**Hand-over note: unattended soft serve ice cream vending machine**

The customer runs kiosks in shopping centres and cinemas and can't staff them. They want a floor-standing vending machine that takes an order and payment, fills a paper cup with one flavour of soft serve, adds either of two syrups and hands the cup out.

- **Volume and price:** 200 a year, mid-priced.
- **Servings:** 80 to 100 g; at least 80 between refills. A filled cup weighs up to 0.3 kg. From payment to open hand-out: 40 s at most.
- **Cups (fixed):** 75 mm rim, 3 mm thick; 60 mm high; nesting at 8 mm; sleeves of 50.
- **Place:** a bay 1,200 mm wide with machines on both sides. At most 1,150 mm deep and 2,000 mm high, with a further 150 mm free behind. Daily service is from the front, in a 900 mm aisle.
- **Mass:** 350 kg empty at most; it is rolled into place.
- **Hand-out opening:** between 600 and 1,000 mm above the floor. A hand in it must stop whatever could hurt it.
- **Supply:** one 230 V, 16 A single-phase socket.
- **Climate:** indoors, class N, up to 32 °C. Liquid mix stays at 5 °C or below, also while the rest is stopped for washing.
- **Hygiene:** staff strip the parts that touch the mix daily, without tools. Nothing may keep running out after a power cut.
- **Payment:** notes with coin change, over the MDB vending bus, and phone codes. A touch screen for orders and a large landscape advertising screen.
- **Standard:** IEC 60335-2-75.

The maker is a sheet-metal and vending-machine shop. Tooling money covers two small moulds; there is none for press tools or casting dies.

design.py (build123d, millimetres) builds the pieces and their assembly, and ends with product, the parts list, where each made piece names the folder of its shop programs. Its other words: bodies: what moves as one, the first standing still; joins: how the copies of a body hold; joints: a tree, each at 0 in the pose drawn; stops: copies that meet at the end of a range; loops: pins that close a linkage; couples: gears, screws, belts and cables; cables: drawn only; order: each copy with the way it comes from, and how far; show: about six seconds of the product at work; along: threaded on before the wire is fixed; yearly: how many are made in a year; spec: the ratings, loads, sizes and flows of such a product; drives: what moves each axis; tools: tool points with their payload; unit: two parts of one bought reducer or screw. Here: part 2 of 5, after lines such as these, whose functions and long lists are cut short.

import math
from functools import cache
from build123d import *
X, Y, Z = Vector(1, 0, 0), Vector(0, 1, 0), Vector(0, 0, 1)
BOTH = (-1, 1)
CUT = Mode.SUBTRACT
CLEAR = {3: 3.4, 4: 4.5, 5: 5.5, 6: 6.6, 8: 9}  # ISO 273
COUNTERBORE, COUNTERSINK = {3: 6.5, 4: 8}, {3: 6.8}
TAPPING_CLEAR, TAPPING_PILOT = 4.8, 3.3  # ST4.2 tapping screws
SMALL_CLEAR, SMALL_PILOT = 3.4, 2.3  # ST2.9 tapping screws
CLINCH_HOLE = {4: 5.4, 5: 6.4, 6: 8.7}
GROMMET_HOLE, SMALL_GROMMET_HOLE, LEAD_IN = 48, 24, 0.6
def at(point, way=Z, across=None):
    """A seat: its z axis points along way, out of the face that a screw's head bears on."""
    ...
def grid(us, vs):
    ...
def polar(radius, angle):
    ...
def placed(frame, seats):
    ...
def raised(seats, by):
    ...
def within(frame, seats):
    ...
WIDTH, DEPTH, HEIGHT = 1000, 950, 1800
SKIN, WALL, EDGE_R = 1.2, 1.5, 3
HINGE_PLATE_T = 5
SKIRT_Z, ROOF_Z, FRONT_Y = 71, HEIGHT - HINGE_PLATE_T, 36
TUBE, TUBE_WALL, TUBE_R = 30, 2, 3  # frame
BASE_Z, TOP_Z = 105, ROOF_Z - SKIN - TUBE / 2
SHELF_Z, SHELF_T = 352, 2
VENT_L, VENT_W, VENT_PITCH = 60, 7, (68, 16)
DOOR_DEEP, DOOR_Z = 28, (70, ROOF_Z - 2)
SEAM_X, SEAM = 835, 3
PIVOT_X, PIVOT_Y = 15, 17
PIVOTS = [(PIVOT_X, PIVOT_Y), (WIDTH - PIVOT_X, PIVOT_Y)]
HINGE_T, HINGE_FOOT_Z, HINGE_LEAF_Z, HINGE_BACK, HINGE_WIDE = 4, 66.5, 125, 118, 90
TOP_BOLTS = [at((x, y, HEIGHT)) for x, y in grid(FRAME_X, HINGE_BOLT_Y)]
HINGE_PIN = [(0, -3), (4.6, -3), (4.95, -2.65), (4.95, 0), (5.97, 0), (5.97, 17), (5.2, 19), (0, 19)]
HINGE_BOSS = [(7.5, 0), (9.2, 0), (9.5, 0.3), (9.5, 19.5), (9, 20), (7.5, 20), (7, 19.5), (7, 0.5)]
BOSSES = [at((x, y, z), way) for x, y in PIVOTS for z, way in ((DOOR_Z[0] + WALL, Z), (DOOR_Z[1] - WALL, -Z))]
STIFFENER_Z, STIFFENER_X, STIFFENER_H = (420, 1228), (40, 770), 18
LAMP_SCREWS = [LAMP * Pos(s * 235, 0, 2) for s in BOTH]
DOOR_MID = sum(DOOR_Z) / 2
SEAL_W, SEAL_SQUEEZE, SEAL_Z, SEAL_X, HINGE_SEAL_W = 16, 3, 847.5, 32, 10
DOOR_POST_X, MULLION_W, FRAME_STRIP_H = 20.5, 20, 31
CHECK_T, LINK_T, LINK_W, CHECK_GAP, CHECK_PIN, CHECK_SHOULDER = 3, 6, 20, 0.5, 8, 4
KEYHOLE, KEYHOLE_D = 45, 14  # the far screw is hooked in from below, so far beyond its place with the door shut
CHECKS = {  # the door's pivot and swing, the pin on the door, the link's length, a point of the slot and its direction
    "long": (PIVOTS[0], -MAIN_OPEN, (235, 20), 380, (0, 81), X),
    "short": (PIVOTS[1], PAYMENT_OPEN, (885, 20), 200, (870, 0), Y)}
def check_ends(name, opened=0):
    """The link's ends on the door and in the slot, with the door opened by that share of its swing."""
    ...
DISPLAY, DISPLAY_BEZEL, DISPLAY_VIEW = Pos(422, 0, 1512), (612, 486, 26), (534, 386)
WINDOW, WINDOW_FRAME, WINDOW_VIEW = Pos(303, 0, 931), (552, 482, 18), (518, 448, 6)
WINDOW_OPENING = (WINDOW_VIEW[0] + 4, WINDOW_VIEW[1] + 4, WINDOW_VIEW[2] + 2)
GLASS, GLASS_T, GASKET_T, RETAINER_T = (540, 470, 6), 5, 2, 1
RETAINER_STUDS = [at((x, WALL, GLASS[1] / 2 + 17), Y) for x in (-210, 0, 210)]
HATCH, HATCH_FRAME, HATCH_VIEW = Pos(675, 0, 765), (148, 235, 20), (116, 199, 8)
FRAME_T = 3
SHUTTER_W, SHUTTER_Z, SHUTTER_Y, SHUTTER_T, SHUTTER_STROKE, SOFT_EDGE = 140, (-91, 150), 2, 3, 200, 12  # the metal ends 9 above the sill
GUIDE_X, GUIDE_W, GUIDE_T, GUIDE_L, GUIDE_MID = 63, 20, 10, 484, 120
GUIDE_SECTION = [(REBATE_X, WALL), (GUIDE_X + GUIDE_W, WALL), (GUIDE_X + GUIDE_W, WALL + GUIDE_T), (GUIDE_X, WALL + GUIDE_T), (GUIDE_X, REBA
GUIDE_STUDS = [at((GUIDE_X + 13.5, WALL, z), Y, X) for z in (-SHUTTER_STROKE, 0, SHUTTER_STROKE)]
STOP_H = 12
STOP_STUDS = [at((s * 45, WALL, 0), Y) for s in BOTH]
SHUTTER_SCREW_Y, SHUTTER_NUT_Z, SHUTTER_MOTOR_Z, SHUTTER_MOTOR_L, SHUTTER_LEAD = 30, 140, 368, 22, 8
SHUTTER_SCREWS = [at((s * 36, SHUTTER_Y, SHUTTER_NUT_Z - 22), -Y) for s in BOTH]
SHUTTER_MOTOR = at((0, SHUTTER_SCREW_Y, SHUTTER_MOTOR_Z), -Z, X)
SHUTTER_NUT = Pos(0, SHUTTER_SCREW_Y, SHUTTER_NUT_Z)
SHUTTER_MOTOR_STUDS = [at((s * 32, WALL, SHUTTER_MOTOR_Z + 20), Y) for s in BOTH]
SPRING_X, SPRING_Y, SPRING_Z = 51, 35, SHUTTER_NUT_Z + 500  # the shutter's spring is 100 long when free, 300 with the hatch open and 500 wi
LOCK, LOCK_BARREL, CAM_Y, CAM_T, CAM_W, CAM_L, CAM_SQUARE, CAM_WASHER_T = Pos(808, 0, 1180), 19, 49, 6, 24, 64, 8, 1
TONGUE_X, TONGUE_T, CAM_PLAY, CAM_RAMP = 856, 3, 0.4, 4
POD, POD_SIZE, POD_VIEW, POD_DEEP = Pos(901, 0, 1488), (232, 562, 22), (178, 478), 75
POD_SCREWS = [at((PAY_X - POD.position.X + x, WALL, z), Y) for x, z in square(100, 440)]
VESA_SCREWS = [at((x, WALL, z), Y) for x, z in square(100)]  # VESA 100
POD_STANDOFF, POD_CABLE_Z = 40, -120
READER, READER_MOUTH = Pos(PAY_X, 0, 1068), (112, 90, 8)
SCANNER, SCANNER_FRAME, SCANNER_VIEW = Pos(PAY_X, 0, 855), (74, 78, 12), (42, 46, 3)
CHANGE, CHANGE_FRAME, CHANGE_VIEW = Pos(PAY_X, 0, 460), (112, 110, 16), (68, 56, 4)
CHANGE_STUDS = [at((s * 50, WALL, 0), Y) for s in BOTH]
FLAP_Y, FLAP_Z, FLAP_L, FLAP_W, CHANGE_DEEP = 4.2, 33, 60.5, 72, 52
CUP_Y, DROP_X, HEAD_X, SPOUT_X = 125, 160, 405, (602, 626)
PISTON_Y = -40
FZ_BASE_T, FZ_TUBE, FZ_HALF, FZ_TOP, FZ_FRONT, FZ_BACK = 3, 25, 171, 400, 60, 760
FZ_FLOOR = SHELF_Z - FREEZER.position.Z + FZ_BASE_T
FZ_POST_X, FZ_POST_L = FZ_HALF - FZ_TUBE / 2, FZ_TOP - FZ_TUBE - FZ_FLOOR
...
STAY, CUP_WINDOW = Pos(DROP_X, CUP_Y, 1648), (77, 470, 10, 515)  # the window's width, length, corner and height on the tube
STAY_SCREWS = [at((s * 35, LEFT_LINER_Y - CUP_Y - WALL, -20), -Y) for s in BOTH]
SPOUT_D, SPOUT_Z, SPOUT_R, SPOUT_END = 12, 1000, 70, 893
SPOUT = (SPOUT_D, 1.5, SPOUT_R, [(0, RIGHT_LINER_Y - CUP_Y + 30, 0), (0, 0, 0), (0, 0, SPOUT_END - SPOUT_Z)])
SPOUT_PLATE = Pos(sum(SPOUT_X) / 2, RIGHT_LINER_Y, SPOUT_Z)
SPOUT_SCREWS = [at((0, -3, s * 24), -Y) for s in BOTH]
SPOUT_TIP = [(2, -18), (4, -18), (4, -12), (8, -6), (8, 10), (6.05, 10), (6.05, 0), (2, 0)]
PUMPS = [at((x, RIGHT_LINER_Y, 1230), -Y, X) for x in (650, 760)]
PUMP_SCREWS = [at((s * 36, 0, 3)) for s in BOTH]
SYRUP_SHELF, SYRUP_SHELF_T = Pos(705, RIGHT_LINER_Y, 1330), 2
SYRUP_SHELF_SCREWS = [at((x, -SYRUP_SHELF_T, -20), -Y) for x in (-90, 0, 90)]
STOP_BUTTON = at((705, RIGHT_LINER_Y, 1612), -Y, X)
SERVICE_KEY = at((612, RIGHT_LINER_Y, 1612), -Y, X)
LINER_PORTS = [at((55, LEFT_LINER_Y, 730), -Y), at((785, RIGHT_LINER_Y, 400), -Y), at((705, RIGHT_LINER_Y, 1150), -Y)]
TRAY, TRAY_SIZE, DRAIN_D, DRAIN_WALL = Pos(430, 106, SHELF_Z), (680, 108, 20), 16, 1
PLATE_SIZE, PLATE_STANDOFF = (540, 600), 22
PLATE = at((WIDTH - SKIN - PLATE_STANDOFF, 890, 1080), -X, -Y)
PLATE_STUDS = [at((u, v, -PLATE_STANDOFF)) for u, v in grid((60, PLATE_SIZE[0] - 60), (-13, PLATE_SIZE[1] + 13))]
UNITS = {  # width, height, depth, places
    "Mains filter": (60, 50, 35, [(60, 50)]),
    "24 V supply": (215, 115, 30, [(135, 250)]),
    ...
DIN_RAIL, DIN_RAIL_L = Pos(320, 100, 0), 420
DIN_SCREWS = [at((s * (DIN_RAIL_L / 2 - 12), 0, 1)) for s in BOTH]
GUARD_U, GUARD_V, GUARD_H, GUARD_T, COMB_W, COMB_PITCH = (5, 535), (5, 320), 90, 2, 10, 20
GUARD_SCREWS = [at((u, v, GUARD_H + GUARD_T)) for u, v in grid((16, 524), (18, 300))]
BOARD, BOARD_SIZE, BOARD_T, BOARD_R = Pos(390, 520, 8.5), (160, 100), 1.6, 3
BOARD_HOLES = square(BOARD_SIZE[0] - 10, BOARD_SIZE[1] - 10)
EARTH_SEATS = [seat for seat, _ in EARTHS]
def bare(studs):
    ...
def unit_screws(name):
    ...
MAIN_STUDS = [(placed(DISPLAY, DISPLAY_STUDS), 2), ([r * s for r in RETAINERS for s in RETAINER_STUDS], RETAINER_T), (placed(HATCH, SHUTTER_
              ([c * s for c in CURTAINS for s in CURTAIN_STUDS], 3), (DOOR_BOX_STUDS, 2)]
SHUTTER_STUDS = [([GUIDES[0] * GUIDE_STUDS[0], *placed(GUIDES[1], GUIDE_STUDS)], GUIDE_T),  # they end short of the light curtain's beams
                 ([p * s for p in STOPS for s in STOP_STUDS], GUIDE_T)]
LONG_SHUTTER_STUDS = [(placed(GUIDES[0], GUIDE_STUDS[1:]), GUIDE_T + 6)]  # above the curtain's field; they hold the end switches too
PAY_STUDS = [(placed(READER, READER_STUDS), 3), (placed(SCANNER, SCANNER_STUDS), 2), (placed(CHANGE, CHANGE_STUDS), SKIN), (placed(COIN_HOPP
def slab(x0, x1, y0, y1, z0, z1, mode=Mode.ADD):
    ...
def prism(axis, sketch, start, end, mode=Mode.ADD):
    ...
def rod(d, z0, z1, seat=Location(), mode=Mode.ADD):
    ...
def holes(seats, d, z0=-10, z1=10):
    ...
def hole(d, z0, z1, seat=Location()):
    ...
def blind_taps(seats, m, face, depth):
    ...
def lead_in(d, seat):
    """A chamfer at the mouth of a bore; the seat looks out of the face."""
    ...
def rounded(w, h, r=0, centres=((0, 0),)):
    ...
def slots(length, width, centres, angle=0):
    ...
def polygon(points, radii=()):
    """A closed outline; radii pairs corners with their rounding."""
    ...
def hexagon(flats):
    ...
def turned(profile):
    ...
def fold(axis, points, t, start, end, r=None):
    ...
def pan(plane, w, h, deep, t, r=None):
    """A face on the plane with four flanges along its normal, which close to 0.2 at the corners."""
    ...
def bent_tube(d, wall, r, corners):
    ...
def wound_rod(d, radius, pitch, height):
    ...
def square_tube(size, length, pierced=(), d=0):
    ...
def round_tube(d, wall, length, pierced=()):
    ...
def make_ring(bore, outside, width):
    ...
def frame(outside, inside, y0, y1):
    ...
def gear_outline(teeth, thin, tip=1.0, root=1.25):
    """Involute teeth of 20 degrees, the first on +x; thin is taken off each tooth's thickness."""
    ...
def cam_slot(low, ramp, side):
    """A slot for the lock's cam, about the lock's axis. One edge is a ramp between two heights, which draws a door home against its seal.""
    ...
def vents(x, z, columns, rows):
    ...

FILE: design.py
def make_hinge_plate():
    """From the pivot, in the middle of its thickness; turned over for the right."""
    with BuildPart() as p:
        t = HINGE_PLATE_T
        prism("z", rounded(40, HINGE_BACK - 4, 6, [(6, HINGE_BACK / 2 + 2 - PIVOT_Y)]), -t / 2, t / 2)
        hole(10, -t, t)
        holes(within(Pos(*PIVOTS[0], HEIGHT), TOP_BOLTS[:2]), CLEAR[6])
    return p.part


def check_track(name):
    with BuildPart() as p:
        top, way, wide = TOP_Z - TUBE / 2, CHECKS[name][-1], CHECK_PIN + 0.4
        first, last = check_ends(name, 1)[1] + way * (wide - CHECK_PIN) / 2, check_ends(name)[1] + way * KEYHOLE
        x0, x1, y0, y1 = first.X - 20, last.X + 20, FRONT_Y + SKIN + TUBE_R, last.Y + 20
        prism("z", rounded(x1 - x0, y1 - y0, 5, [((x0 + x1) / 2, (y0 + y1) / 2)]), top - CHECK_T, top)
        middle = (first + last) / 2
        prism("z", slots((last - first).length + wide, wide, [(middle.X, middle.Y)], way.get_angle(X)), top - CHECK_T, top, CUT)
        hole(KEYHOLE_D, top - CHECK_T, top, Pos(last.X, last.Y, 0))
    return p.part


def make_long_check_track():
    return check_track("long")


def make_short_check_track():
    return check_track("short")


def check_link(name):
    with BuildPart() as p:
        length = CHECKS[name][3]
        prism("z", slots(length + LINK_W, LINK_W, [(length / 2, 0)]), 0, LINK_T)
        holes([Pos(0, 0, 0), Pos(length, 0, 0)], 6)
    return p.part


def make_long_check_link():
    return check_link("long")


def make_short_check_link():
    return check_link("short")


def make_check_lug():
    """From the link's pin; it is welded to the door's skin."""
    with BuildPart() as p:
        skin, under = WALL - CHECKS["long"][2][1], -CHECK_GAP - CHECK_T
        fold("x", [(skin, under + 32), (skin, under), (12, under)], CHECK_T, -30, 30)
        hole(CHECK_PIN + 0.2, under, 0)
    return p.part


def make_shoulder_screw():
    with BuildPart() as p:
        turned([(0, -LINK_T), (3, -LINK_T), (3, 0), (CHECK_PIN / 2, 0), (CHECK_PIN / 2, CHECK_SHOULDER), (6.5, CHECK_SHOULDER), (6.5, CHECK_SHOULDER + 4), (0, CHECK_SHOULDER + 4)])
        prism("z", hexagon(4), CHECK_SHOULDER + 1.5, CHECK_SHOULDER + 4, CUT)
    return p.part


def make_hinge_pin():
    """Its spigot is plug welded from the far side of its plate."""
    with BuildPart() as p:
        turned(HINGE_PIN)
    return p.part


def make_hinge_boss():
    with BuildPart() as p:
        turned(HINGE_BOSS)
    return p.part


# Doors

def door_pan(x0, x1):
    pan(Plane(((x0 + x1) / 2, 0, sum(DOOR_Z) / 2), x_dir=X, z_dir=Y), x1 - x0, DOOR_Z[1] - DOOR_Z[0], DOOR_DEEP, WALL, EDGE_R)
    holes(BOSSES, 14.4)
    holes(EARTH_SEATS[2:4], 4)


def opening(place, sketch):
    prism("y", Pos(place.position.X, place.position.Z) * sketch, 0, WALL, CUT)


def lock_section(play=0):
    with BuildSketch() as s:
        Circle(LOCK_BARREL / 2 + play)
        Rectangle(16 + 2 * play, 30, mode=Mode.INTERSECT)
    return s.sketch


def reader_mouth(play=0):
    w, h, bulge = READER_MOUTH
    x, z = w / 2 + play, h / 2 + play
    with BuildSketch() as s:
        with BuildLine():
            for side in BOTH:
                ThreePointArc((side * (x - bulge), -z), (side * x, 0), (side * (x - bulge), z))
                Line((bulge - x, side * z), (x - bulge, side * z))
        make_face()
        fillet(s.vertices(), 5)
    return s.sketch


def make_main_door():
    with BuildPart() as p:
        door_pan(0, SEAM_X)
        opening(DISPLAY, rounded(DISPLAY_VIEW[0] + 8, DISPLAY_VIEW[1] + 8, 2))
        opening(WINDOW, rounded(*WINDOW_OPENING))
        opening(HATCH, rounded(HATCH_VIEW[0] + 1, HATCH_VIEW[1] + 1, HATCH_VIEW[2]))
        opening(LOCK, lock_section(0.15))
        holes(bare(MAIN_STUDS + SHUTTER_STUDS + LONG_SHUTTER_STUDS), 4, 0, WALL)
    return p.part


def make_payment_door():
    with BuildPart() as p:
        door_pan(SEAM_X + SEAM, WIDTH)
        opening(READER, reader_mouth(0.4))
        opening(SCANNER, rounded(*SCANNER_VIEW))
        opening(CHANGE, rounded(*CHANGE_VIEW))
        pod_holes(POD, CLEAR[5])
        holes(bare(PAY_STUDS), 4, 0, WALL)
    return p.part


def pod_holes(place, d):
    holes(placed(place, POD_SCREWS), d, -4, 1)
    holes(placed(place, VESA_SCREWS), CLEAR[4], -4, 1)
    holes([place * at((0, 0, POD_CABLE_Z), Y)], SMALL_GROMMET_HOLE, -2, 2)


def make_stiffener():
    with BuildPart() as p:
        foot, crown = WALL + SKIN, WALL + STIFFENER_H
        fold("x", [(WALL, -26), (WALL, -13), (crown - SKIN, -13), (crown - SKIN, 13), (WALL, 13), (WALL, 26)], foot - WALL, *STIFFENER_X)
        holes(within(Pos(0, 0, STIFFENER_Z[1]), LAMP_SCREWS), TAPPING_PILOT)
    return p.part


def make_door_post():
    """Welded to skin and flange, it makes a box of the hinge side, which keeps the door from twisting and carries the hinge seal."""
    with BuildPart() as p:
        end, tab = DOOR_Z[1] - DOOR_MID - WALL - 0.2, SEAL_Z - HINGE_SEAL_W
        fold("z", [(WALL, DOOR_DEEP), (DOOR_POST_X, DOOR_DEEP), (DOOR_POST_X, WALL)], WALL, 2 - tab, tab - 2)
        slab(WALL, DOOR_POST_X - 2 * WALL, DOOR_DEEP - WALL, DOOR_DEEP, -end, end)
        for s in BOTH:
            slab(WALL, SEAL_X - 1, DOOR_DEEP - WALL, DOOR_DEEP, s * tab, s * end)
    return p.part


def make_tongue():
    """The lock's cam passes through its slot and holds the payment door."""
    with BuildPart() as p:
        back = CAM_Y + CAM_T + CAM_RAMP + 8
        fold("z", [(26, WALL), (0, WALL), (0, back)], TONGUE_T, -46, 26)
        slab(0, TONGUE_T, 30, back, -56, 0)
        prism("x", cam_slot(-47, (-34, 4), 1), 0, TONGUE_T, CUT)
    return p.part


def make_lock_cam():
    with BuildPart() as p:
        prism("y", slots(CAM_L + CAM_W / 2, CAM_W, [(0, CAM_W / 4 - CAM_L / 2)], 90), 0, CAM_T)
        prism("y", rounded(CAM_SQUARE + 0.2, CAM_SQUARE + 0.2), 0, CAM_T, CUT)
    return p.part


def make_display_bezel():
    return frame(DISPLAY_BEZEL, (*DISPLAY_VIEW, 2), -FRAME_T, 0)


def make_window_frame():
    return frame(WINDOW_FRAME, WINDOW_VIEW, -FRAME_T, 0)


def make_hatch_frame():
    return frame(HATCH_FRAME, HATCH_VIEW, -FRAME_T, 0)


def make_scanner_frame():
    return frame(SCANNER_FRAME, SCANNER_VIEW, -FRAME_T, 0)


def make_change_frame():
    return frame(CHANGE_FRAME, CHANGE_VIEW, -FRAME_T, 0)


def make_pod_bezel():
    return frame(POD_SIZE, (*POD_VIEW, 2), -POD_DEEP - FRAME_T, -POD_DEEP)


def make_window_gasket():
    return frame(GLASS, WINDOW_OPENING, 0, GASKET_T)


def make_retainer():
    with BuildPart() as p:
        edge, back = GLASS[1] / 2, WALL + 2 * GASKET_T + GLASS_T - 0.6
        fold("x", [(WALL, edge + 26), (WALL, edge + 2), (back, edge + 2), (back, edge - 9)], RETAINER_T, -240, 240)
        holes(RETAINER_STUDS, 5)
    return p.part


def make_pod_band():
    with BuildPart() as p:
        w, h, r = POD_SIZE
        prism("y", rounded(w, h, r), -POD_DEEP, 0)
        prism("y", rounded(w - 2 * SKIN, h - 2 * SKIN, r - SKIN), -POD_DEEP, 0, CUT)
        slab(-0.15, 0.15, -POD_DEEP, 0, -h, 0, CUT)  # welded seam underneath
    return p.part


def make_pod_back():
    with BuildPart() as p:
        w, h, r = POD_SIZE
        inset = SKIN + 0.2
        prism("y", rounded(w - 2 * inset, h - 2 * inset, r - inset), -WALL, 0)
        pod_holes(Location(), CLINCH_HOLE[5])
    return p.part


def make_change_cup():
    """Coins fall in from above on a floor that is level with the sill; the flap's pins lie in notches that the door closes."""
    with BuildPart() as p:
        half, top, back, b = FLAP_W / 2 + 0.5 + SKIN, FLAP_Z + 8, WALL + CHANGE_DEEP + SKIN, 2 * SKIN
        ear, low, high = CHANGE_STUDS[1].position.X + 8, SKIN - CHANGE_VIEW[1] / 2, FLAP_Z - 12
        side = [(ear, WALL), (half - SKIN, WALL), (half - SKIN, back - SKIN)]
        fold("z", [(-x, y) for x, y in side] + side[::-1], SKIN, low, high)
        fold("z", [(-half, WALL + b), (-half, back), (half, back), (half, WALL + b)], SKIN, low, top)
        fold("x", [(back, top), (back, low - b), (WALL + 0.3, low - b)], SKIN, b - half, half - b)
        for s in BOTH:
            slab(s * half, s * (half - SKIN), WALL, back - b, high + 2, top)
        prism("x", slots(2 * FLAP_Y + 2.4, 5.6, [(FLAP_Y - 2.6, FLAP_Z)]), -half, half, CUT)
        holes(CHANGE_STUDS, CLEAR[4])
    return p.part


def make_change_flap():
    with BuildPart() as p:
        slab(-FLAP_W / 2, FLAP_W / 2, -2.5, 0, -FLAP_L, 0)
        rod(5, -FLAP_W / 2 - 4, FLAP_W / 2 + 4, at((0, 0, 0), X))
    return p.part


# Hatch

def make_shutter():
    with BuildPart() as p:
        prism("y", rounded(SHUTTER_W, SHUTTER_Z[1] - SHUTTER_Z[0], 3, [(0, sum(SHUTTER_Z) / 2)]), SHUTTER_Y, SHUTTER_Y + SHUTTER_T)
        with Locations(*SHUTTER_SCREWS):
            CounterSinkHole(CLEAR[3] / 2, COUNTERSINK[3] / 2, counter_sink_angle=90)
    return p.part


def make_shutter_guide():
    with BuildPart() as p:
        prism("z", polygon(GUIDE_SECTION), -GUIDE_L / 2, GUIDE_L / 2)
        holes(GUIDE_STUDS, CLEAR[4])
    return p.part


def make_shutter_stop():
    with BuildPart() as p:
        slab(3 - GUIDE_X, GUIDE_X - 3, WALL, WALL + GUIDE_T, -STOP_H / 2, STOP_H / 2)
        holes(STOP_STUDS, CLEAR[4])
    return p.part


def fork(seat, width, way, deep=3):
    """A slot that opens along way (y), so that a screw or a motor's pilot slides in from the side."""
    x, y, z = seat.position
    prism("z", slots(80 + width, width, [(x, y + way * 40)], 90), z - deep, z + deep, CUT)


def make_shutter_arm():
    with BuildPart() as p:
        back = SHUTTER_Y + SHUTTER_T
        fold("x", [(back, SHUTTER_NUT_Z - 32), (back, SHUTTER_NUT_Z), (SHUTTER_SCREW_Y + 13, SHUTTER_NUT_Z)], 3, -46, 46)
        fold("y", [(40, SHUTTER_NUT_Z), (53, SHUTTER_NUT_Z), (53, SHUTTER_NUT_Z - 26)], 3, 12, 28)  # flag for the end switches
        slab(44, SPRING_X + 6, SPRING_Y - 5, SPRING_Y + 6, SHUTTER_NUT_Z - 3, SHUTTER_NUT_Z)  # tab for the spring's hook
        holes([Pos(SPRING_X, SPRING_Y, SHUTTER_NUT_Z)], 3)
        fork(SHUTTER_NUT, 10.6, 1)
        holes(SHUTTER_SCREWS + placed(SHUTTER_NUT, T8_NUT_SCREWS), 3)
    return p.part


def make_spring_bracket():
    """Welded to the door's skin; the spring that carries the shutter's weight hooks into it."""
    with BuildPart() as p:
        fold("x", [(WALL, SPRING_Z + 28), (WALL, SPRING_Z), (SPRING_Y + 7, SPRING_Z)], 2, SPRING_X - 14, SPRING_X + 14)
        holes([Pos(SPRING_X, SPRING_Y, SPRING_Z)], 3)
    return p.part


def make_shutter_motor_bracket():
    with BuildPart() as p:
        fold("x", [(WALL, SHUTTER_MOTOR_Z + 30), (WALL, SHUTTER_MOTOR_Z - 2), (SHUTTER_SCREW_Y + 22, SHUTTER_MOTOR_Z - 2)], 2, -40, 40)
        fork(SHUTTER_MOTOR, 22.3, 1)
        holes(placed(SHUTTER_MOTOR, NEMA17_SCREWS), CLEAR[3])
        holes(SHUTTER_MOTOR_STUDS, CLEAR[4])
    return p.part


# Freezer: frame and panels

def make_freezer_base():
    with BuildPart() as p:
        span = (FZ_FLOOR - FZ_BASE_T, FZ_FLOOR)
        slab(-FZ_HALF, FZ_HALF, FZ_FRONT + WALL, FZ_BACK, *span)
        prism("z", rounded(60, 40, 8, [(b.position.X - math.copysign(15, b.position.X), b.position.Y) for b in FZ_BOLTS]), *span)
        holes(FZ_BOLTS, 7)
        hole(LEAK_HOLE, *span, Pos(0, LEAK_Y, 0))
        holes(placed(COMPRESSOR, COMPRESSOR_STUDS) + placed(SMALL_COMPRESSOR, SMALL_COMPRESSOR_STUDS), 6)
    return p.part


def make_freezer_post():
    return square_tube(FZ_TUBE, FZ_POST_L, [at((0, 0, z - FZ_FLOOR), way) for levels, way in ((FZ_SCREW_Z, X), ((CONDENSER_SCREW_Z[0], *FZ_FACE_SCREW_Z), Y)) for z in levels], TAPPING_PILOT)


def make_freezer_rail():
    return square_tube(FZ_TUBE, FZ_RAIL_L, [at((0, 0, y - FZ_FRONT - WALL), X) for y in FZ_TOP_SCREW_Y], TAPPING_PILOT)


def make_freezer_bar():
    with BuildPart() as p:
        prism("z", rounded(FZ_BAR_T, FZ_TUBE), 0, FZ_BAR_L)
        holes([at((0, 0, FZ_BAR_L / 2 + s * b.position.X), X) for s in BOTH for b in CLEVIS_BOLTS], 6)
    return p.part


def make_bulkhead():
    with BuildPart() as p:
        prism("y", rounded(FZ_BAR_L, 230, 3), BULKHEAD_Y, BULKHEAD_Y + BULKHEAD_T)
        hole(REDUCER_RECESS + 0.5, 0, FZ_BACK, ALONG_BARREL)
        holes([*DRIVE_BOLTS, CAPACITOR], CLEAR[8], -20, 0)
    return p.part


def make_freezer_side():
    with BuildPart() as p:
        prism("x", rounded(FZ_BACK - FZ_FRONT - 4, FZ_TOP - FZ_FLOOR, 2, [((FZ_BACK + FZ_FRONT + 4) / 2, (FZ_TOP + FZ_FLOOR) / 2)]), 0, FZ_SIDE_T)
        holes([at((0, y, z), X) for y, z in grid(FZ_POST_Y, FZ_SCREW_Z)], TAPPING_CLEAR)
        prism("x", slots(VENT_L, VENT_W, vents(500, FZ_FLOOR + 50, 5, 16)), 0, FZ_SIDE_T, CUT)
        holes([at((0, FZ_PORT_Y, FZ_PORT_Z), X)], GROMMET_HOLE)
    return p.part


def make_freezer_front():
    with BuildPart() as p:
        back = FZ_FRONT + WALL + FZ_TUBE
        fold("z", [(-FZ_PANEL_X, back), (-FZ_PANEL_X, FZ_FRONT), (FZ_PANEL_X, FZ_FRONT), (FZ_PANEL_X, back)], WALL, FZ_FLOOR, FZ_TOP)
        hole(172, 0, back, ALONG_BARREL)
        holes([at((FZ_PANEL_PORT[0], FZ_FRONT, FZ_PANEL_PORT[1]), Y)], GROMMET_HOLE)
        holes([HEAD_SWITCH_PORT], SMALL_GROMMET_HOLE)
        holes(FZ_FRONT_SCREWS + FASCIA_SCREWS, TAPPING_CLEAR)
        holes([c * b for c in CLEVISES for b in CLEVIS_BOLTS], CLEAR[6])
    return p.part


def make_nose():
    with BuildPart() as p:
        pan(Plane((0, NOSE_Y, sum(NOSE_Z) / 2), x_dir=X, z_dir=Y), NOSE_W, NOSE_Z[1] - NOSE_Z[0], FZ_FRONT - NOSE_Y, WALL)
        hole(120.4, 0, 5, ALONG_BARREL)
        holes(HEAD_STUDS, CLEAR[8], -15, 0)
    return p.part


def make_fascia():
    with BuildPart() as p:
        half = FZ_PANEL_X + SKIN
        pan(Plane((0, FASCIA_Y, sum(FASCIA_Z) / 2), x_dir=X, z_dir=Y), 2 * half, FASCIA_Z[1] - FASCIA_Z[0], FZ_FRONT - FASCIA_Y - 0.3, SKIN)
        for s in BOTH:
            slab(s * FZ_PANEL_X, s * half, 0, FZ_FRONT + FZ_TUBE, *FASCIA_Z)
        prism("y", rounded(TOUCH_CASE[0] + 0.6, TOUCH_CASE[1] + 0.6, 2, [(0, TOUCH_PANEL.position.Z)]), FASCIA_Y, FASCIA_Y + SKIN, CUT)
        prism("z", slots(224, 24, [(0, PISTON_Y + 100)], 90), FASCIA_Z[0], FASCIA_Z[0] + SKIN, CUT)
        holes(FASCIA_SCREWS, TAPPING_CLEAR)
        holes(placed(TOUCH_PANEL, PANEL_SCREWS), SMALL_PILOT)
    return p.part


# Freezer: barrel and beater; the round pieces lie along their own z

def make_barrel():
    return round_tube(BARREL_D, BARREL_WALL, BARREL_Y[1] - BARREL_Y[0], [(at((0, 0, FEED_Y - BARREL_Y[0]), -Y), FEED_HOLE)])


def make_jacket():
    return round_tube(JACKET_D, BARREL_WALL, JACKET_Y[1] - JACKET_Y[0], [(at((0, 0, INLET_Y - JACKET_Y[0]), -X), JACKET_PORTS[0]), (at((0, 0, OUTLET_Y - JACKET_Y[0]), X), JACKET_PORTS[1])])


def make_jacket_ring():
    return make_ring(BARREL_D + 0.4, JACKET_D + 4, 4)


def make_spiral():
    return wound_rod(SPIRAL_WIRE, SPIRAL_R, SPIRAL_PITCH, SPIRAL_PITCH * SPIRAL_TURNS)


def make_front_flange():
    with BuildPart() as p:
        turned(FRONT_FLANGE)
        holes(within(ALONG_BARREL, HEAD_STUDS), 8, -12, 0)
        holes(within(ALONG_BARREL, [HEAD_SWITCH]), HEAD_SWITCH_HOLE, -1, 10)
    return p.part


def make_rear_flange():
    with BuildPart() as p:
        turned(REAR_FLANGE)
        holes(within(Pos(0, BULKHEAD_Y, 0) * ALONG_BARREL, DRIVE_BOLTS), 8, -30, 0)
    return p.part


def make_feed_pipe():
    return round_tube(FEED_PIPE_D, FEED_PIPE_WALL, TANK_Z + SKIN - FEED_PIPE_Z)


def make_feed_tube():
    """Mix runs in through the side hole and air through the top."""
    with BuildPart() as p:
        turned(FEED_TUBE)
        hole(4, 0, 12, at((0, 0, 8), X))
    return p.part


BLADES = [Pos(0, 0, y) * Rot(0, 0, 360 * (y - SPIDER_Y[0]) / FLIGHT_PITCH - BLADE_LAG) for y in BLADE_Y]
BLADE_PIN_SEATS = [at((BLADE_PIVOT - BLADE_PIN_L, 0, s * BLADE_PITCH / 2), X) for s in BOTH]
PUSHER_PIN = at((0, -16, PUSHER_Y + PUSHER_T / 2), Y)

def make_beater_shaft():
    with BuildPart() as p:
        turned(BEATER_SHAFT)
        for a in range(0, 360, 90):
            prism("z", Rot(0, 0, a) * rounded(6, 30, 0, [(SQUARE / 2 + 3, 0)]), SQUARE_FROM, BEATER_SHAFT[-1][1], CUT)
        for seat, d in zip(BLADE_PIN_SEATS, BLADE_PIN_HOLES):
            holes([b * seat for b in BLADES], d, -5, 25)
        holes([PUSHER_PIN], PUSHER_PIN_HOLE, 0, 32)
    return p.part


def make_spider():
    with BuildPart() as p:
        reach = FLIGHT_R - FLIGHT_D / 2
        prism("z", polygon([(s * x, s * y) for s in BOTH for x, y in ((-reach, 6), (-6, 17), (6, 17), (reach, 6))]), -SPIDER_T / 2, SPIDER_T / 2)
        rod(2 * reach, -SPIDER_T, SPIDER_T, mode=Mode.INTERSECT)
        hole(20.2, -SPIDER_T, SPIDER_T)
    return p.part


def make_flight():
    """Right-handed: turning anticlockwise as seen from the drive, it pushes the mix to the head."""
    return wound_rod(FLIGHT_D, FLIGHT_R, FLIGHT_PITCH, FLIGHT_PITCH)


def make_scraper():
    """It rocks on the tips of its two pins, and the barrel keeps it on. Its edge leads them by 22, so the mix on the chisel face and the drag at the edge both tip it on to the wall."""
    with BuildPart() as p:
        prism("z", polygon(BLADE_SECTION), -BLADE_L / 2, BLADE_L / 2)
        for seat, d in zip(BLADE_PIN_SEATS, BLADE_PINS):
            hole(d + BLADE_PLAY, 0, BLADE_PIN_L, seat)
    return p.part


def make_pusher():
    with BuildPart() as p:
        with BuildSketch(Plane.XY.offset(PUSHER_Y)):
            Circle(16)
            for a in (0, 180):
                with BuildLine():
                    ThreePointArc(polar(12, a - 40), polar(32, a - 24), polar(46, a - 40))
                    ThreePointArc(polar(46, a - 40), polar(46, a - 30), polar(46, a - 20))
                    ThreePointArc(polar(46, a - 20), polar(32, a + 5), polar(12, a + 50))
                    Line(polar(12, a + 50), polar(12, a - 40))
                make_face()
            Circle(10.1, mode=CUT)
        extrude(amount=PUSHER_T)
        holes([PUSHER_PIN], 4, -4, 36)
    return p.part


def make_drive_socket():
    with BuildPart() as p:
        turned(DRIVE_SOCKET)
        prism("z", rounded(SOCKET_SQUARE, SOCKET_SQUARE), 0, SOCKET_DEEP, CUT)
        prism("x", slots(KEY_L, KEY_W, [(0, WHEEL_Y - SOCKET_Y)], 90), KEY_FLOOR, 13, CUT)  # DIN 6885 key 8 x 7
        blind_taps([Pos(0, 0, max(z for _, z in DRIVE_SOCKET))], 8, 0, SOCKET_THREAD)
    return p.part


def make_beater_bush():
    with BuildPart() as p:
        turned(BEATER_BUSH)
    return p.part


# Freezer: head and draw valve

HEAD_GROOVE = (HEAD_RING, HEAD_RING + 9.6, 2.9)
PISTON_AXIS = Pos(0, PISTON_Y, 0)
DRAW_PIN_L = 22
DRAW_PIN = at((-DRAW_PIN_L / 2, 0, DRAW_PIN_Z), X)


def make_head():
    with BuildPart() as p:
        half, ear = HEAD_W / 2, HEAD_W / 2 + HEAD_EAR
        prism("y", rounded(HEAD_W, HEAD_W, 16), -HEAD_T, 0)
        rib = [(s * x, z) for s, way in ((1, 1), (-1, -1)) for x, z in ((HEAD_RIB / 2, -half), (HEAD_RIB / 2, ear), (19, ear), (19, half))[::way]]
        prism("y", polygon(rib, [(c, 5.5 if c[1] == half else 3) for c in rib]), -HEAD_DEEP, -HEAD_T)
        rod(HEAD_GROOVE[1], -HEAD_GROOVE[2], 0, ALONG_BARREL, CUT)
        rod(HEAD_GROOVE[0], -HEAD_GROOVE[2], 0, ALONG_BARREL)
        hole(BUSH_D, -11, 0, ALONG_BARREL)
        hole(PORT_D, PISTON_Y, 0, Pos(0, 0, PORT_Z) * ALONG_BARREL)  # its edge in the bore is rounded by hand to spare the ring
        hole(PISTON_BORE, NOZZLE_STEP + RUN_OUT - half, half, PISTON_AXIS)
        hole(NOZZLE_SEAT, NOZZLE_STEP - half, half, PISTON_AXIS)
        hole(NOZZLE_WAY, -half, half, PISTON_AXIS)
        lead_in(PISTON_BORE, PISTON_AXIS * Pos(0, 0, half))
        lead_in(BUSH_D, ALONG_BARREL)
        holes(HEAD_STUDS, CLEAR[8], -40, 0)
        hole(MAGNET_HOLE, 0, 3, HEAD_MAGNET)
    return p.part


def make_piston():
    """Both slots open to the rear, so the head comes straight off its studs and leaves the push rod behind."""
    with BuildPart() as p:
        turned(PISTON)
        prism("z", rounded(FORK_W, 30, 4, [(0, 15 - FORK_DEEP)]), FORK_Z, PISTON[-1][1], CUT)
        slab(-15, 15, -HOOK_W / 2, 15, DRAW_PIN_Z - HOOK_W / 2, DRAW_PIN_Z + HOOK_W / 2, CUT)
    return p.part


STAR_POINTS, STAR_R, STAR_W, STAR_BORE = 6, 6, 3, 9


def make_star_nozzle():
    with BuildPart() as p:
        turned(NOZZLE)
        hole(STAR_BORE, -11, 0)
        for k in range(STAR_POINTS // 2):
            prism("z", slots(2 * STAR_R + STAR_W, STAR_W, [(0, 0)], 360 * k / STAR_POINTS), -11, 0, CUT)
    return p.part


def make_hand_nut():  # the knurl of its grip is undrawn
    with BuildPart() as p:
        turned(HAND_NUT)
        blind_taps([at((0, 0, 0), -Z)], 8, 0, HAND_NUT_THREAD)
    return p.part


ACTUATOR_EYE_W = 12


def make_clevis():
    """Its lower edge bears on the actuator's case and keeps that from swinging."""
    with BuildPart() as p:
        x, half = ACTUATOR_EYE_W / 2, ACTUATOR_EYE_Z - ACTUATOR_CASE_Z
        fold("z", [(x, PISTON_Y - 12), (x, FZ_FRONT), (58, FZ_FRONT)], CLEVIS_T, -half, half)
        holes(CLEVIS_BOLTS, CLEAR[6])
        holes([at((x, PISTON_Y, 0), X)], 6.2)
    return p.part


# Freezer: hopper

TANK_R = 10
TANK_SECTION = [(-TANK_W / 2, FZ_TOP), (-TANK_W / 2, TANK_Z), (TANK_W / 2, TANK_Z), (TANK_W / 2, FZ_TOP)]


def make_tank():  # the fillet welds inside its ends, which are ground round and polished, are undrawn
    with BuildPart() as p:
        fold("y", TANK_SECTION, SKIN, *TANK_Y, TANK_R)
        holes([Pos(0, FEED_Y, TANK_Z)], FEED_PIPE_D + 0.3)
        hole(STANDPIPE_D + 0.3, 0, STANDPIPE_TOP, STIRRER)
        holes([PROBES["Level probe"]], 10.3)
    return p.part


def make_tank_end():
    with BuildPart() as p:
        prism("y", polygon(TANK_SECTION, [(c, TANK_R + SKIN) for c in TANK_SECTION[1:3]]), 0, SKIN)
    return p.part


def make_freezer_top():
    with BuildPart() as p:
        span = (FZ_TOP, FZ_TOP + WALL)
        prism("z", rounded(2 * FZ_PANEL_X, FZ_BACK - FZ_FRONT, 3, [(0, (FZ_BACK + FZ_FRONT) / 2)]), *span)
        prism("z", rounded(*LID_SIZE, 2, [(0, LID.position.Y)]), *span, CUT)
        holes(FZ_TOP_SCREWS, TAPPING_CLEAR)
    return p.part


def make_lid():
    with BuildPart() as p:
        prism("z", rounded(LID_SIZE[0] + 20, LID_SIZE[1] + 20, 20), 0, LID_T)
        prism("z", rounded(LID_SIZE[0] - 1, LID_SIZE[1] - 1, 10), -LID_LIP, 0)
        hole(6, -LID_LIP, LID_T)
        hole(LID_CAP_D, -LID_LIP, LID_T, LID_CAP)
    return p.part


def make_lid_cap():
    with BuildPart() as p:
        r, top = LID_CAP_D / 2, LID_CAP_TOP
        turned([(r - 3, -LID_LIP), (r - 0.5, -LID_LIP), (r + 0.03, 1 - LID_LIP), (r + 0.03, LID_T), (r + 4, LID_T), (r + 4, LID_T + 3), (r, LID_T + 3),
                (r, top), (0, top), (0, top - 3), (r - 3, top - 3)])
    return p.part


STIRRER_MOTOR = at((0, 0, -STIRRER_PLATE_T), Z, X)
STIRRER_SET_SCREW = at((7.5, 0, 8), X)


def make_standpipe():
    """The hole below the foam lets a key reach the shaft's set screw."""
    length = STANDPIPE_TOP - STIRRER_PLATE_T
    with BuildPart() as p:
        rod(STANDPIPE_D, 0, length)
        hole(STANDPIPE_D - 2 * STANDPIPE_WALL, 0, length)
        hole(STANDPIPE_SEAT, length - STANDPIPE_SEAT_L, length)
        hole(STANDPIPE_HOLE, 0, STANDPIPE_D, at((0, 0, STIRRER_SET_SCREW.position.Z - STIRRER_PLATE_T), X))
    return p.part


def make_stirrer_foot():
    with BuildPart() as p:
        prism("z", rounded(*STIRRER_PLATE), 0, STIRRER_PLATE_T)
        hole(STANDPIPE_D - 2 * STANDPIPE_WALL, 0, STIRRER_PLATE_T)
        holes(STIRRER_STUDS, 4)
    return p.part


def make_stirrer_plate():
    with BuildPart() as p:
        prism("z", rounded(*STIRRER_PLATE), -STIRRER_PLATE_T, 0)
        hole(12.3, -STIRRER_PLATE_T, 0)
        with Locations(*placed(STIRRER_MOTOR, GEARMOTOR_SCREWS)):
            CounterSinkHole(CLEAR[3] / 2, COUNTERSINK[3] / 2, counter_sink_angle=90)
        holes(STIRRER_STUDS, CLEAR[4])
    return p.part


def make_stirrer_shaft():
    with BuildPart() as p:
        turned(STIRRER_SHAFT)
        hole(STIRRER_BORE[0], 0, STIRRER_BORE[1])
        hole(4, -7.5, 0, STIRRER_SET_SCREW)
        prism("z", rounded(6, 20, 0, [(s * (TANG_W / 2 + 3), 0) for s in BOTH]), TANG_Z, STIRRER_SHAFT[-1][1], CUT)
    return p.part


def make_agitator_tube():
    return round_tube(AGITATOR_D, AGITATOR_WALL, TANG_Z - AGITATOR_Z)


def make_agitator_cap():
    """Its slot lies on the shaft's tang, so the agitator lifts off for washing."""
    with BuildPart() as p:
        rod(AGITATOR_D, 0, AGITATOR_CAP_T)
        with BuildSketch() as slot:
            Circle(STIRRER_SHAFT[2][0] + 0.2)
            Rectangle(TANG_W + 0.4, AGITATOR_D, mode=Mode.INTERSECT)
        extrude(slot.sketch, amount=AGITATOR_CAP_T, mode=CUT)
    return p.part


def make_paddle():
    with BuildPart() as p:
        outline = [(AGITATOR_D / 2, 0), (60, 0), (60, 44), (AGITATOR_D / 2, 44)]
        prism("y", polygon(outline, [(c, 12) for c in outline[1:3]]), -1.5, 1.5)
        prism("y", slots(26, 12, [(38, 22)], 90), -2, 2, CUT)
    return p.part


def make_discharge_pipe():
    return bent_tube(*PIPES["discharge"])


def make_liquid_pipe():
    return bent_tube(*PIPES["liquid"])


def make_inlet_pipe():
    return bent_tube(*PIPES["inlet"])


def make_suction_pipe():
    return bent_tube(*PIPES["suction"])


def make_small_discharge_pipe():
    return bent_tube(*PIPES["small discharge"])


def make_hopper_coil():
    return bent_tube(*PIPES["coil"])


def make_link_pipe():
    return round_tube(*PIPES["liquid"][:2], LINK_L)



def make_track():
    with BuildPart() as p:
        prism("x", polygon(TRACK_SECTION), *TRACK_X)
        holes([r * s for r in RAILS for s in RAIL_SCREWS], 4, -25, 0)
        blind_taps([e * s for e in END_PLATES for s in END_SCREWS], 5, -END_T, 11)
        holes([f * s for f in FEET for s in FOOT_SCREWS], 5, -16, 0)
        blind_taps(STATION_SENSORS, 4, 0, 7)
    return p.part


def make_end_plate():
    with BuildPart() as p:
        prism("z", rounded(60, 2 * TRACK_HALF + 8, 4), 0, END_T)
        hole(BEARING_D, END_T - 7, END_T)
        lead_in(BEARING_D, Pos(0, 0, END_T))
        hole(BEARING_WAY, 0, END_T)
        holes(END_SCREWS, CLEAR[5])
        holes(TRAVEL_MOTOR_SCREWS, 5, -60, 0)
    return p.part


def make_bearing_cap():
    with BuildPart() as p:
        prism("z", rounded(58, 58, 4), END_T, END_T + CAP_T)
        hole(BEARING_WAY, 0, 20)
        holes(TRAVEL_MOTOR_SCREWS, CLEAR[5], -60, 0)
    return p.part


def make_motor_spacer():
    return round_tube(*SPACER_TUBE, MOTOR_SPACER)


def make_track_foot():
    with BuildPart() as p:
        back = TRACK_BACK
        fold("x", [(FOOT_BACK, SLIDE_FOOT_Z), (back, SLIDE_FOOT_Z), (back, COVER_Z - FOOT_T), (-2, COVER_Z - FOOT_T)], FOOT_T, -FOOT_W / 2, FOOT_W / 2)
        holes(FOOT_SCREWS, CLEAR[5])
        holes(FOOT_BOLTS, CLEAR[6])
        holes(COVER_SCREWS, 3)
    return p.part


def make_foot_rib():
    with BuildPart() as p:
        y, z, nick = TRACK_BACK + FOOT_T, SLIDE_FOOT_Z + FOOT_T, FOOT_T + 1
        prism("x", polygon([(y + nick, z), (FOOT_BACK, z), (FOOT_BACK, z + 12), (y + 8, TRACK_HALF), (y, TRACK_HALF), (y, z + nick)]), -FOOT_T / 2, FOOT_T / 2)
    return p.part


def make_chain_trough():
    with BuildPart() as p:
        left, right, top = CHAIN_Y - 11, CHAIN_Y + 11, SLIDE_FOOT_Z + CHAIN_H + 2
        fold("x", [(left, top), (left, SLIDE_FOOT_Z), (right, SLIDE_FOOT_Z), (right, top)], SKIN, *TROUGH_X)
    return p.part


def make_chain_bracket():
    with BuildPart() as p:
        x, _, top = CHAIN_ENDS[1].position
        fold("x", [(CARRIAGE_Y[1], top - 24), (CARRIAGE_Y[1], top), (CHAIN_Y + 16, top)], 2, x - 16, x + 16)
        holes(placed(CHAIN_ENDS[1], CHAIN_SCREWS), SMALL_PILOT)
        holes(CHAIN_BRACKET_SCREWS, CLEAR[4], -3, 0)
    return p.part


def make_drip_cover():
    with BuildPart() as p:
        fold("x", [(CARRIAGE_Y[1] + 2.5, COVER_Z - 9), (CARRIAGE_Y[1] + 2.5, COVER_Z + 1), (36, COVER_Z + 1)], 1, TRACK_X[0] - END_T, TRACK_X[1] + END_T)
        holes([f * s for f in FEET for s in COVER_SCREWS], CLEAR[3])
    return p.part


def make_carriage():
    with BuildPart() as p:
        prism("y", rounded(CARRIAGE_W, CARRIAGE_Z[1] - CARRIAGE_Z[0], 4, [(0, sum(CARRIAGE_Z) / 2)]), *CARRIAGE_Y)
        holes(BLOCK_SCREWS + NUT_BLOCK_SCREWS, CLEAR[4])
        holes(BLOCK_SCREWS + NUT_BLOCK_SCREWS, COUNTERBORE[4], 0, 10)
        holes(LIFT_RAIL_SCREWS, 3, -15, 0)
        holes([*LIFT_BRACKET_SCREWS, LIFT_SENSOR], 4, -15, 0)
        holes(CHAIN_BRACKET_SCREWS, 4, -15, 0)
        holes([LIFT_STOP], 5)
    return p.part


def make_nut_block():
    with BuildPart() as p:
        slab(-NUT_BLOCK_L / 2, NUT_BLOCK_L / 2, CARRIAGE_Y[1], 15, -22, 22)
        hole(NUT_BORE, -NUT_BLOCK_L, NUT_BLOCK_L, at((0, 0, 0), X))
        lead_in(NUT_BORE, at((NUT_BLOCK_L / 2, 0, 0), X))
        blind_taps(NUT_BLOCK_SCREWS, 4, -3.6, 10)
        blind_taps(TRAVEL_NUT_SCREWS, 4, -5, 9)
    return p.part


def make_lift_bracket():
    with BuildPart() as p:
        top = LIFT_MOTOR_Z + 2
        fold("x", [(CARRIAGE_Y[0], top - 30), (CARRIAGE_Y[0], top), (LIFT_SCREW_Y - 22, top)], 2, -CARRIAGE_W / 2, CARRIAGE_W / 2)
        fork(LIFT_MOTOR, 22.3, -1)
        holes(placed(LIFT_MOTOR, NEMA17_SCREWS), CLEAR[3])
        holes(LIFT_BRACKET_SCREWS, CLEAR[4])
    return p.part


def make_lift_block():
    with BuildPart() as p:
        slab(-LIFT_BLOCK_W / 2, LIFT_BLOCK_W / 2, *LIFT_BLOCK_Y, *LIFT_BLOCK_Z)
        fork(LIFT_NUT, 10.6, -1, 50)
        holes(LIFT_BLOCK_SCREWS, CLEAR[3], -30, 0)
        holes(LIFT_BLOCK_SCREWS, COUNTERBORE[3], 0, 30)
        blind_taps(placed(LIFT_NUT, T8_NUT_SCREWS), 3, -3.5, 8)
        blind_taps(SLEEVE_SCREWS, 4, -SKIN, 8)
    return p.part


def make_sleeve():
    with BuildPart() as p:
        half, b = LIFT_BLOCK_W / 2 + SKIN, 2 * SKIN
        front, back = SLEEVE_Y
        fold("z", [(-half, back), (-half, front), (half, front), (half, back)], SKIN, SLEEVE_Z[0], SLEEVE_Z[1] - b)
        fold("x", [(front, SLEEVE_Z[0]), (front, SLEEVE_Z[1]), (back, SLEEVE_Z[1])], SKIN, b - half, half - b)
        slab(-half, half, front + b, back, SLEEVE_Z[1] - SKIN, SLEEVE_Z[1])
        for s in BOTH:
            slab(s * half, s * (half - SKIN), front + b, back, SLEEVE_Z[0], SLEEVE_Z[1] - SKIN - 0.2)
        holes(SLEEVE_SCREWS, CLEAR[4])
        holes(placed(HOLDER, HOLDER_SCREWS), CLINCH_HOLE[4])
    return p.part


def make_cup_holder():
    with BuildPart() as p:
        turned(HOLDER_PROFILE)
        holes(HOLDER_SCREWS, CLEAR[4], -4, 0)
    return p.part


# Cup dropper

def make_drop_shelf():
    with BuildPart() as p:
        back, t = LEFT_LINER_Y - CUP_Y, DROP_SHELF_T
        fold("x", [(0, 0), (back, 0), (back, -80)], t, -74, 66)
        nose = [(-74, 0), (-74, -76), (66, -76), (66, 0)]
        prism("z", polygon(nose, [(nose[1], 12), (nose[2], 30)]), -t, 0)
        hole(SKIRT_D + 2.6, -t, 0)
        holes([DROP_MOTOR], 12.3)
        holes(DROPPER_SCREWS, 3)
        holes(placed(DROP_MOTOR, GEARMOTOR_SCREWS), CLEAR[3])
        holes(within(DROPPER, DROP_SHELF_SCREWS), TAPPING_CLEAR)
        holes([DROP_SENSOR, *within(DROPPER, [CUP_SENSOR])], 3)
    return p.part


CAM_PIVOT, CAM_TOP, CUP_WAY, BASE_T, SKIRT_H, MOULD_WALL = 6, 30, 80, 4, 48, 3
LEVER_WAY_W, SHUT_OFF = 56, 5  # the window for the ring's lever, and the lean of its sides, where the mould's halves shut


def make_dropper_base():
    with BuildPart() as p:
        r, top, foot = DROPPER_D / 2, SKIRT_D / 2, CUP_WAY / 2
        section = [(top - MOULD_WALL, BASE_T), (foot, -SKIRT_H), (foot + MOULD_WALL, -SKIRT_H), (top, 0), (r, 0), (r - 0.1, BASE_T)]
        revolve(Plane.XZ * polygon(section, [(section[0], 0.5), (section[2], 2), (section[3], 1.2)]), Axis.Z)
        holes(CAMS, CAM_PIVOT + 0.4, 0, BASE_T)
        holes(DROPPER_SCREWS, CLEAR[3], -8, 0)
    return p.part


def bosses(places, d, z0, z1):
    """They hang from z1, with a degree of draft."""
    with Locations(*[(q.position.X, q.position.Y, (z0 + z1) / 2) for q in places]):
        Cone(d / 2, d / 2 + (z1 - z0) * math.tan(math.radians(1)), z1 - z0)


def make_lever_way():
    with BuildPart() as p:
        half, top = LEVER_WAY_W / 2, GEAR_Z[1] + 0.5
        foot = half + (top - BASE_T) * math.tan(math.radians(SHUT_OFF))
        prism("y", polygon([(-foot, BASE_T), (foot, BASE_T), (half, top), (-half, top)]), 61, DROPPER_D)
    return p.part


def make_dropper_cover():
    with BuildPart() as p:
        r, collar, under, top = DROPPER_D / 2, CUP_TUBE_D / 2 + 0.2, DROPPER_H - MOULD_WALL, DROPPER_H + 14
        section = [(r - 3.8, BASE_T), (r, BASE_T), (r - 0.6, DROPPER_H), (collar + 3.5, DROPPER_H), (collar + 3, top), (collar + 0.3, top), (collar, DROPPER_H),
                   (CUP_WAY / 2, DROPPER_H), (CUP_WAY / 2 + 0.1, under), (r - 4.2, under)]
        revolve(Plane.XZ * polygon(section, [(section[2], 4), (section[3], 2), (section[4], 1.5), (section[-1], 1)]), Axis.Z)
        bosses(DROPPER_SCREWS, 10, BASE_T, under)
        bosses(CAMS, 11, CAM_TOP, under)
        well = DROPPER_H - DROPPER_SCREWS[0].position.Z
        with Locations(*raised(DROPPER_SCREWS, well / 2)):
            Cone(3, 3.3, well, mode=CUT)
        holes(DROPPER_SCREWS, CLEAR[3], -3, 0)
        holes(CAMS, CAM_PIVOT + 0.4, CAM_TOP, under)
        add(make_lever_way(), mode=CUT)
    return p.part


def make_drop_ring():
    with BuildPart() as p:
        r, lever = DROPPER_D / 2, Rot(0, 0, LEVER_ANGLE)
        rod(2 * (r - 4.3), *GEAR_Z)
        prism("z", lever * rounded(14, 14, 0, [(r, 0)]), *GEAR_Z)
        prism("z", lever * rounded(5, 14, 0, [(r + 4.5, 0)]), GEAR_Z[0], 18)
        prism("z", lever * slots(2 * CRANK_R + 18, 14, [(CRANK_Y, 0)]), 12, 18)
        prism("z", lever * rounded(12, 14, 0, [(r + 8, 0)]), 12, 18)
        prism("z", lever * slots(2 * CRANK_R + 7, 5.3, [(CRANK_Y, 0)]), 12, 18, CUT)
        prism("z", gear_outline(RING_TEETH, -0.12, 1.25, 0.85), *GEAR_Z, CUT)
    return p.part


def make_drop_cam():
    """+x faces the cups. The ledge carries the lowest rim; turned half round, the wedge carries the next and pushes that cup off. Its thin nose enters just above the rim."""
    with BuildPart() as p:
        core, reach, top = CAM_CIRCLE - CUP_RIM / 2 - 1.1, CAM_CIRCLE - CUP_RIM / 2 + 2.1, RIM_Z + CUP_PITCH - 0.5
        rod(CAM_PIVOT, 0.5, CAM_TOP + 2.6)
        prism("z", gear_outline(CAM_TEETH, 0.12), GEAR_Z[0], GEAR_Z[1] + 1)
        rod(2 * core, GEAR_Z[1] + 1, CAM_TOP - 0.3)
        revolve(Rot(0, 0, -40) * (Plane.XZ * polygon([(8, RIM_Z - 2.2), (reach, RIM_Z - 2.2), (reach, RIM_Z), (8, RIM_Z)])), Axis.Z, 100)
        nose = RIM_Z + 4.1
        wedge = [(45 + 17 * k, min(nose, top - 1 - 0.8 * k), min(nose + 0.8 + 0.9 * k, top)) for k in range(11)]
        loft([Rot(0, 0, -a) * (Plane.XZ * polygon([(9, low), (reach, low), (reach, high), (9, high)])) for a, low, high in wedge])
    return p.part


CRANK_T, CRANK_PIN_HOLE = 8, 4.97
CRANK_SET_SCREW = at((-7.5, 0, CRANK_T / 2), -X)


def make_crank():
    with BuildPart() as p:
        prism("z", slots(CRANK_R + 14, 12, [(CRANK_R / 2 - 1, 0)]), 0, CRANK_T)
        rod(17, 0, CRANK_T)
        hole(6, 0, CRANK_T)
        hole(CRANK_PIN_HOLE, 0, CRANK_T, Pos(CRANK_R, 0, 0))
        hole(4, -7.5, 2, CRANK_SET_SCREW)
    return p.part


def make_cup_tube():
    """A sleeve of 50 cups goes in through the window in its front, which lies above the door's glass"""
    with BuildPart() as p:
        w, h, r, middle = CUP_WINDOW
        add(round_tube(CUP_TUBE_D, CUP_TUBE_WALL, CUP_TUBE_L))
        prism("y", rounded(w, h, r, [(0, middle)]), -CUP_TUBE_D, 0, CUT)
    return p.part


def make_tube_stay():
    """Its ring is wide enough for the tube to be lifted, swung forward and drawn out for washing."""
    with BuildPart() as p:
        back = LEFT_LINER_Y - CUP_Y
        fold("x", [(0, 0), (back, 0), (back, -32)], WALL, -52, 52)
        rod(104, -WALL, 0)
        hole(CUP_TUBE_D + 2, -WALL, 0)
        holes(STAY_SCREWS, TAPPING_CLEAR)
    return p.part


# Chamber

def liner(xs, y):
    pan(Plane((sum(xs) / 2, y, (SHELF_Z + LINER_TOP) / 2), x_dir=X, z_dir=Y), xs[1] - xs[0], LINER_TOP - SHELF_Z, LINER_LIP, WALL)
    holes(LINER_FOOT_SCREWS, TAPPING_CLEAR)
    holes(LINER_PORTS, GROMMET_HOLE)


def make_left_liner():
    with BuildPart() as p:
        liner(LEFT_LINER_X, LEFT_LINER_Y)
        holes(LINER_STUDS, 5)
        holes([CUP_SENSOR], 6)
        holes(DROP_SHELF_SCREWS + placed(STAY, STAY_SCREWS), TAPPING_PILOT)
    return p.part


def make_right_liner():
    with BuildPart() as p:
        liner(RIGHT_LINER_X, RIGHT_LINER_Y)
        holes(LINER_SIDE_SCREWS, TAPPING_CLEAR)
        holes([*placed(SPOUT_PLATE, SPOUT_SCREWS), *placed(SYRUP_SHELF, SYRUP_SHELF_SCREWS), *(q * s for q in PUMPS for s in PUMP_SCREWS)], TAPPING_PILOT)
        holes([at((x, RIGHT_LINER_Y, SPOUT_Z), Y) for x in SPOUT_X], SPOUT_D + 2)
        holes(PUMPS, 38)
        holes([STOP_BUTTON, SERVICE_KEY], 22.4)
    return p.part


def make_spout():
    return bent_tube(*SPOUT)


def make_spout_plate():
    with BuildPart() as p:
        prism("y", rounded(50, 66, 6), -3, 0)
        holes([at((x - SPOUT_PLATE.position.X, 0, 0), Y) for x in SPOUT_X], SPOUT_D + 0.2)
        holes(SPOUT_SCREWS, TAPPING_CLEAR)
    return p.part


def make_spout_tip():
    with BuildPart() as p:
        turned(SPOUT_TIP)
    return p.part


def make_syrup_shelf():
    with BuildPart() as p:
        fold("x", [(0, -32), (0, 0), (-132, 0), (-132, 40)], SYRUP_SHELF_T, -112, 112)
        holes(SYRUP_SHELF_SCREWS, TAPPING_CLEAR)
    return p.part


def make_drip_tray():  # its corners are drawn as folded, before they are welded tight
    with BuildPart() as p:
        pan(Plane.XY, *TRAY_SIZE, 1)
        hole(DRAIN_D + 0.2, 0, 1)
    return p.part


def make_drain():
    return round_tube(DRAIN_D, DRAIN_WALL, 16)


def make_drip_grid():
    with BuildPart() as p:
        w, d, _ = TRAY_SIZE
        fold("x", [(-d / 2 - 2.1, -10), (-d / 2 - 2.1, 1), (d / 2 + 2.1, 1), (d / 2 + 2.1, -10)], 1, -w / 2, w / 2)
        prism("z", slots(d - 30, 10, [(20 * k, 0) for k in range(-16, 17)], 90), 0, 1, CUT)
    return p.part


# Electrics

def make_electrical_plate():
    with BuildPart() as p:
        w, h = PLATE_SIZE
        fold("x", [(-24, -PLATE_STANDOFF), (WALL, -PLATE_STANDOFF), (WALL, -WALL), (h - WALL, -WALL), (h - WALL, -PLATE_STANDOFF), (h + 24, -PLATE_STANDOFF)], WALL, 0, w)
        holes(PLATE_STUDS, CLEAR[6])
        holes(within(PLATE, EARTH_SEATS[:1]), 4)
        holes([s for name in UNITS for s in unit_screws(name)] + placed(DIN_RAIL, DIN_SCREWS), TAPPING_PILOT)
        holes([BOARD * Pos(x, y, 0) for x, y in BOARD_HOLES], 4.2, -20, 0)
        holes(raised(GUARD_SCREWS, -GUARD_H), CLINCH_HOLE[4])
    return p.part

def make_mains_guard():
    """It covers all that carries 230 V. Cables and air pass through the combs in its upper and lower wall, which stop a finger."""
    with BuildPart() as p:
        (u0, u1), (v0, v1), face = GUARD_U, GUARD_V, GUARD_H + GUARD_T
        pan(Plane(((u0 + u1) / 2, (v0 + v1) / 2, face), x_dir=X, z_dir=-Z), u1 - u0, v1 - v0, face - 0.5, GUARD_T)
        prism("y", slots(2 * (GUARD_H - 10), COMB_W, [(u, 0) for u in range(COMB_PITCH, u1 - COMB_W, COMB_PITCH)], 90), v0, v1, CUT)
        holes(GUARD_SCREWS, CLEAR[4])
    return p.part


def make_vending_board():
    with BuildPart() as p:
        prism("z", rounded(*BOARD_SIZE, BOARD_R), 0, BOARD_T)
        holes([Pos(x, y, 0) for x, y in BOARD_HOLES], 3.2)
    return p.part


# Standard parts

HEADS = {"ISO4762": {3: (5.5, 3), 4: (7, 4), 5: (8.5, 5), 6: (10, 6), 8: (13, 8)}, "ISO7380": {3: (5.7, 1.65), 4: (7.6, 2.2), 5: (9.5, 2.75), 6: (10.5, 3.3)},
         "SECURITY": {6: (10.5, 3.3)}, "TAPPING": {2.9: (5.5, 2.41), 4.2: (8, 3.49)}}
NUTS = {"ISO4032": {4: (7, 3.2), 6: (10, 5.2), 8: (13, 6.8)}, "ISO7040": {6: (10, 5.2), 8: (13, 6.8)}, "ISO4035": {8: (13, 4), 10: (16, 5)}}
CLINCHES = {4: (7.9, 2), 5: (8.7, 2), 6: (11, 4)}
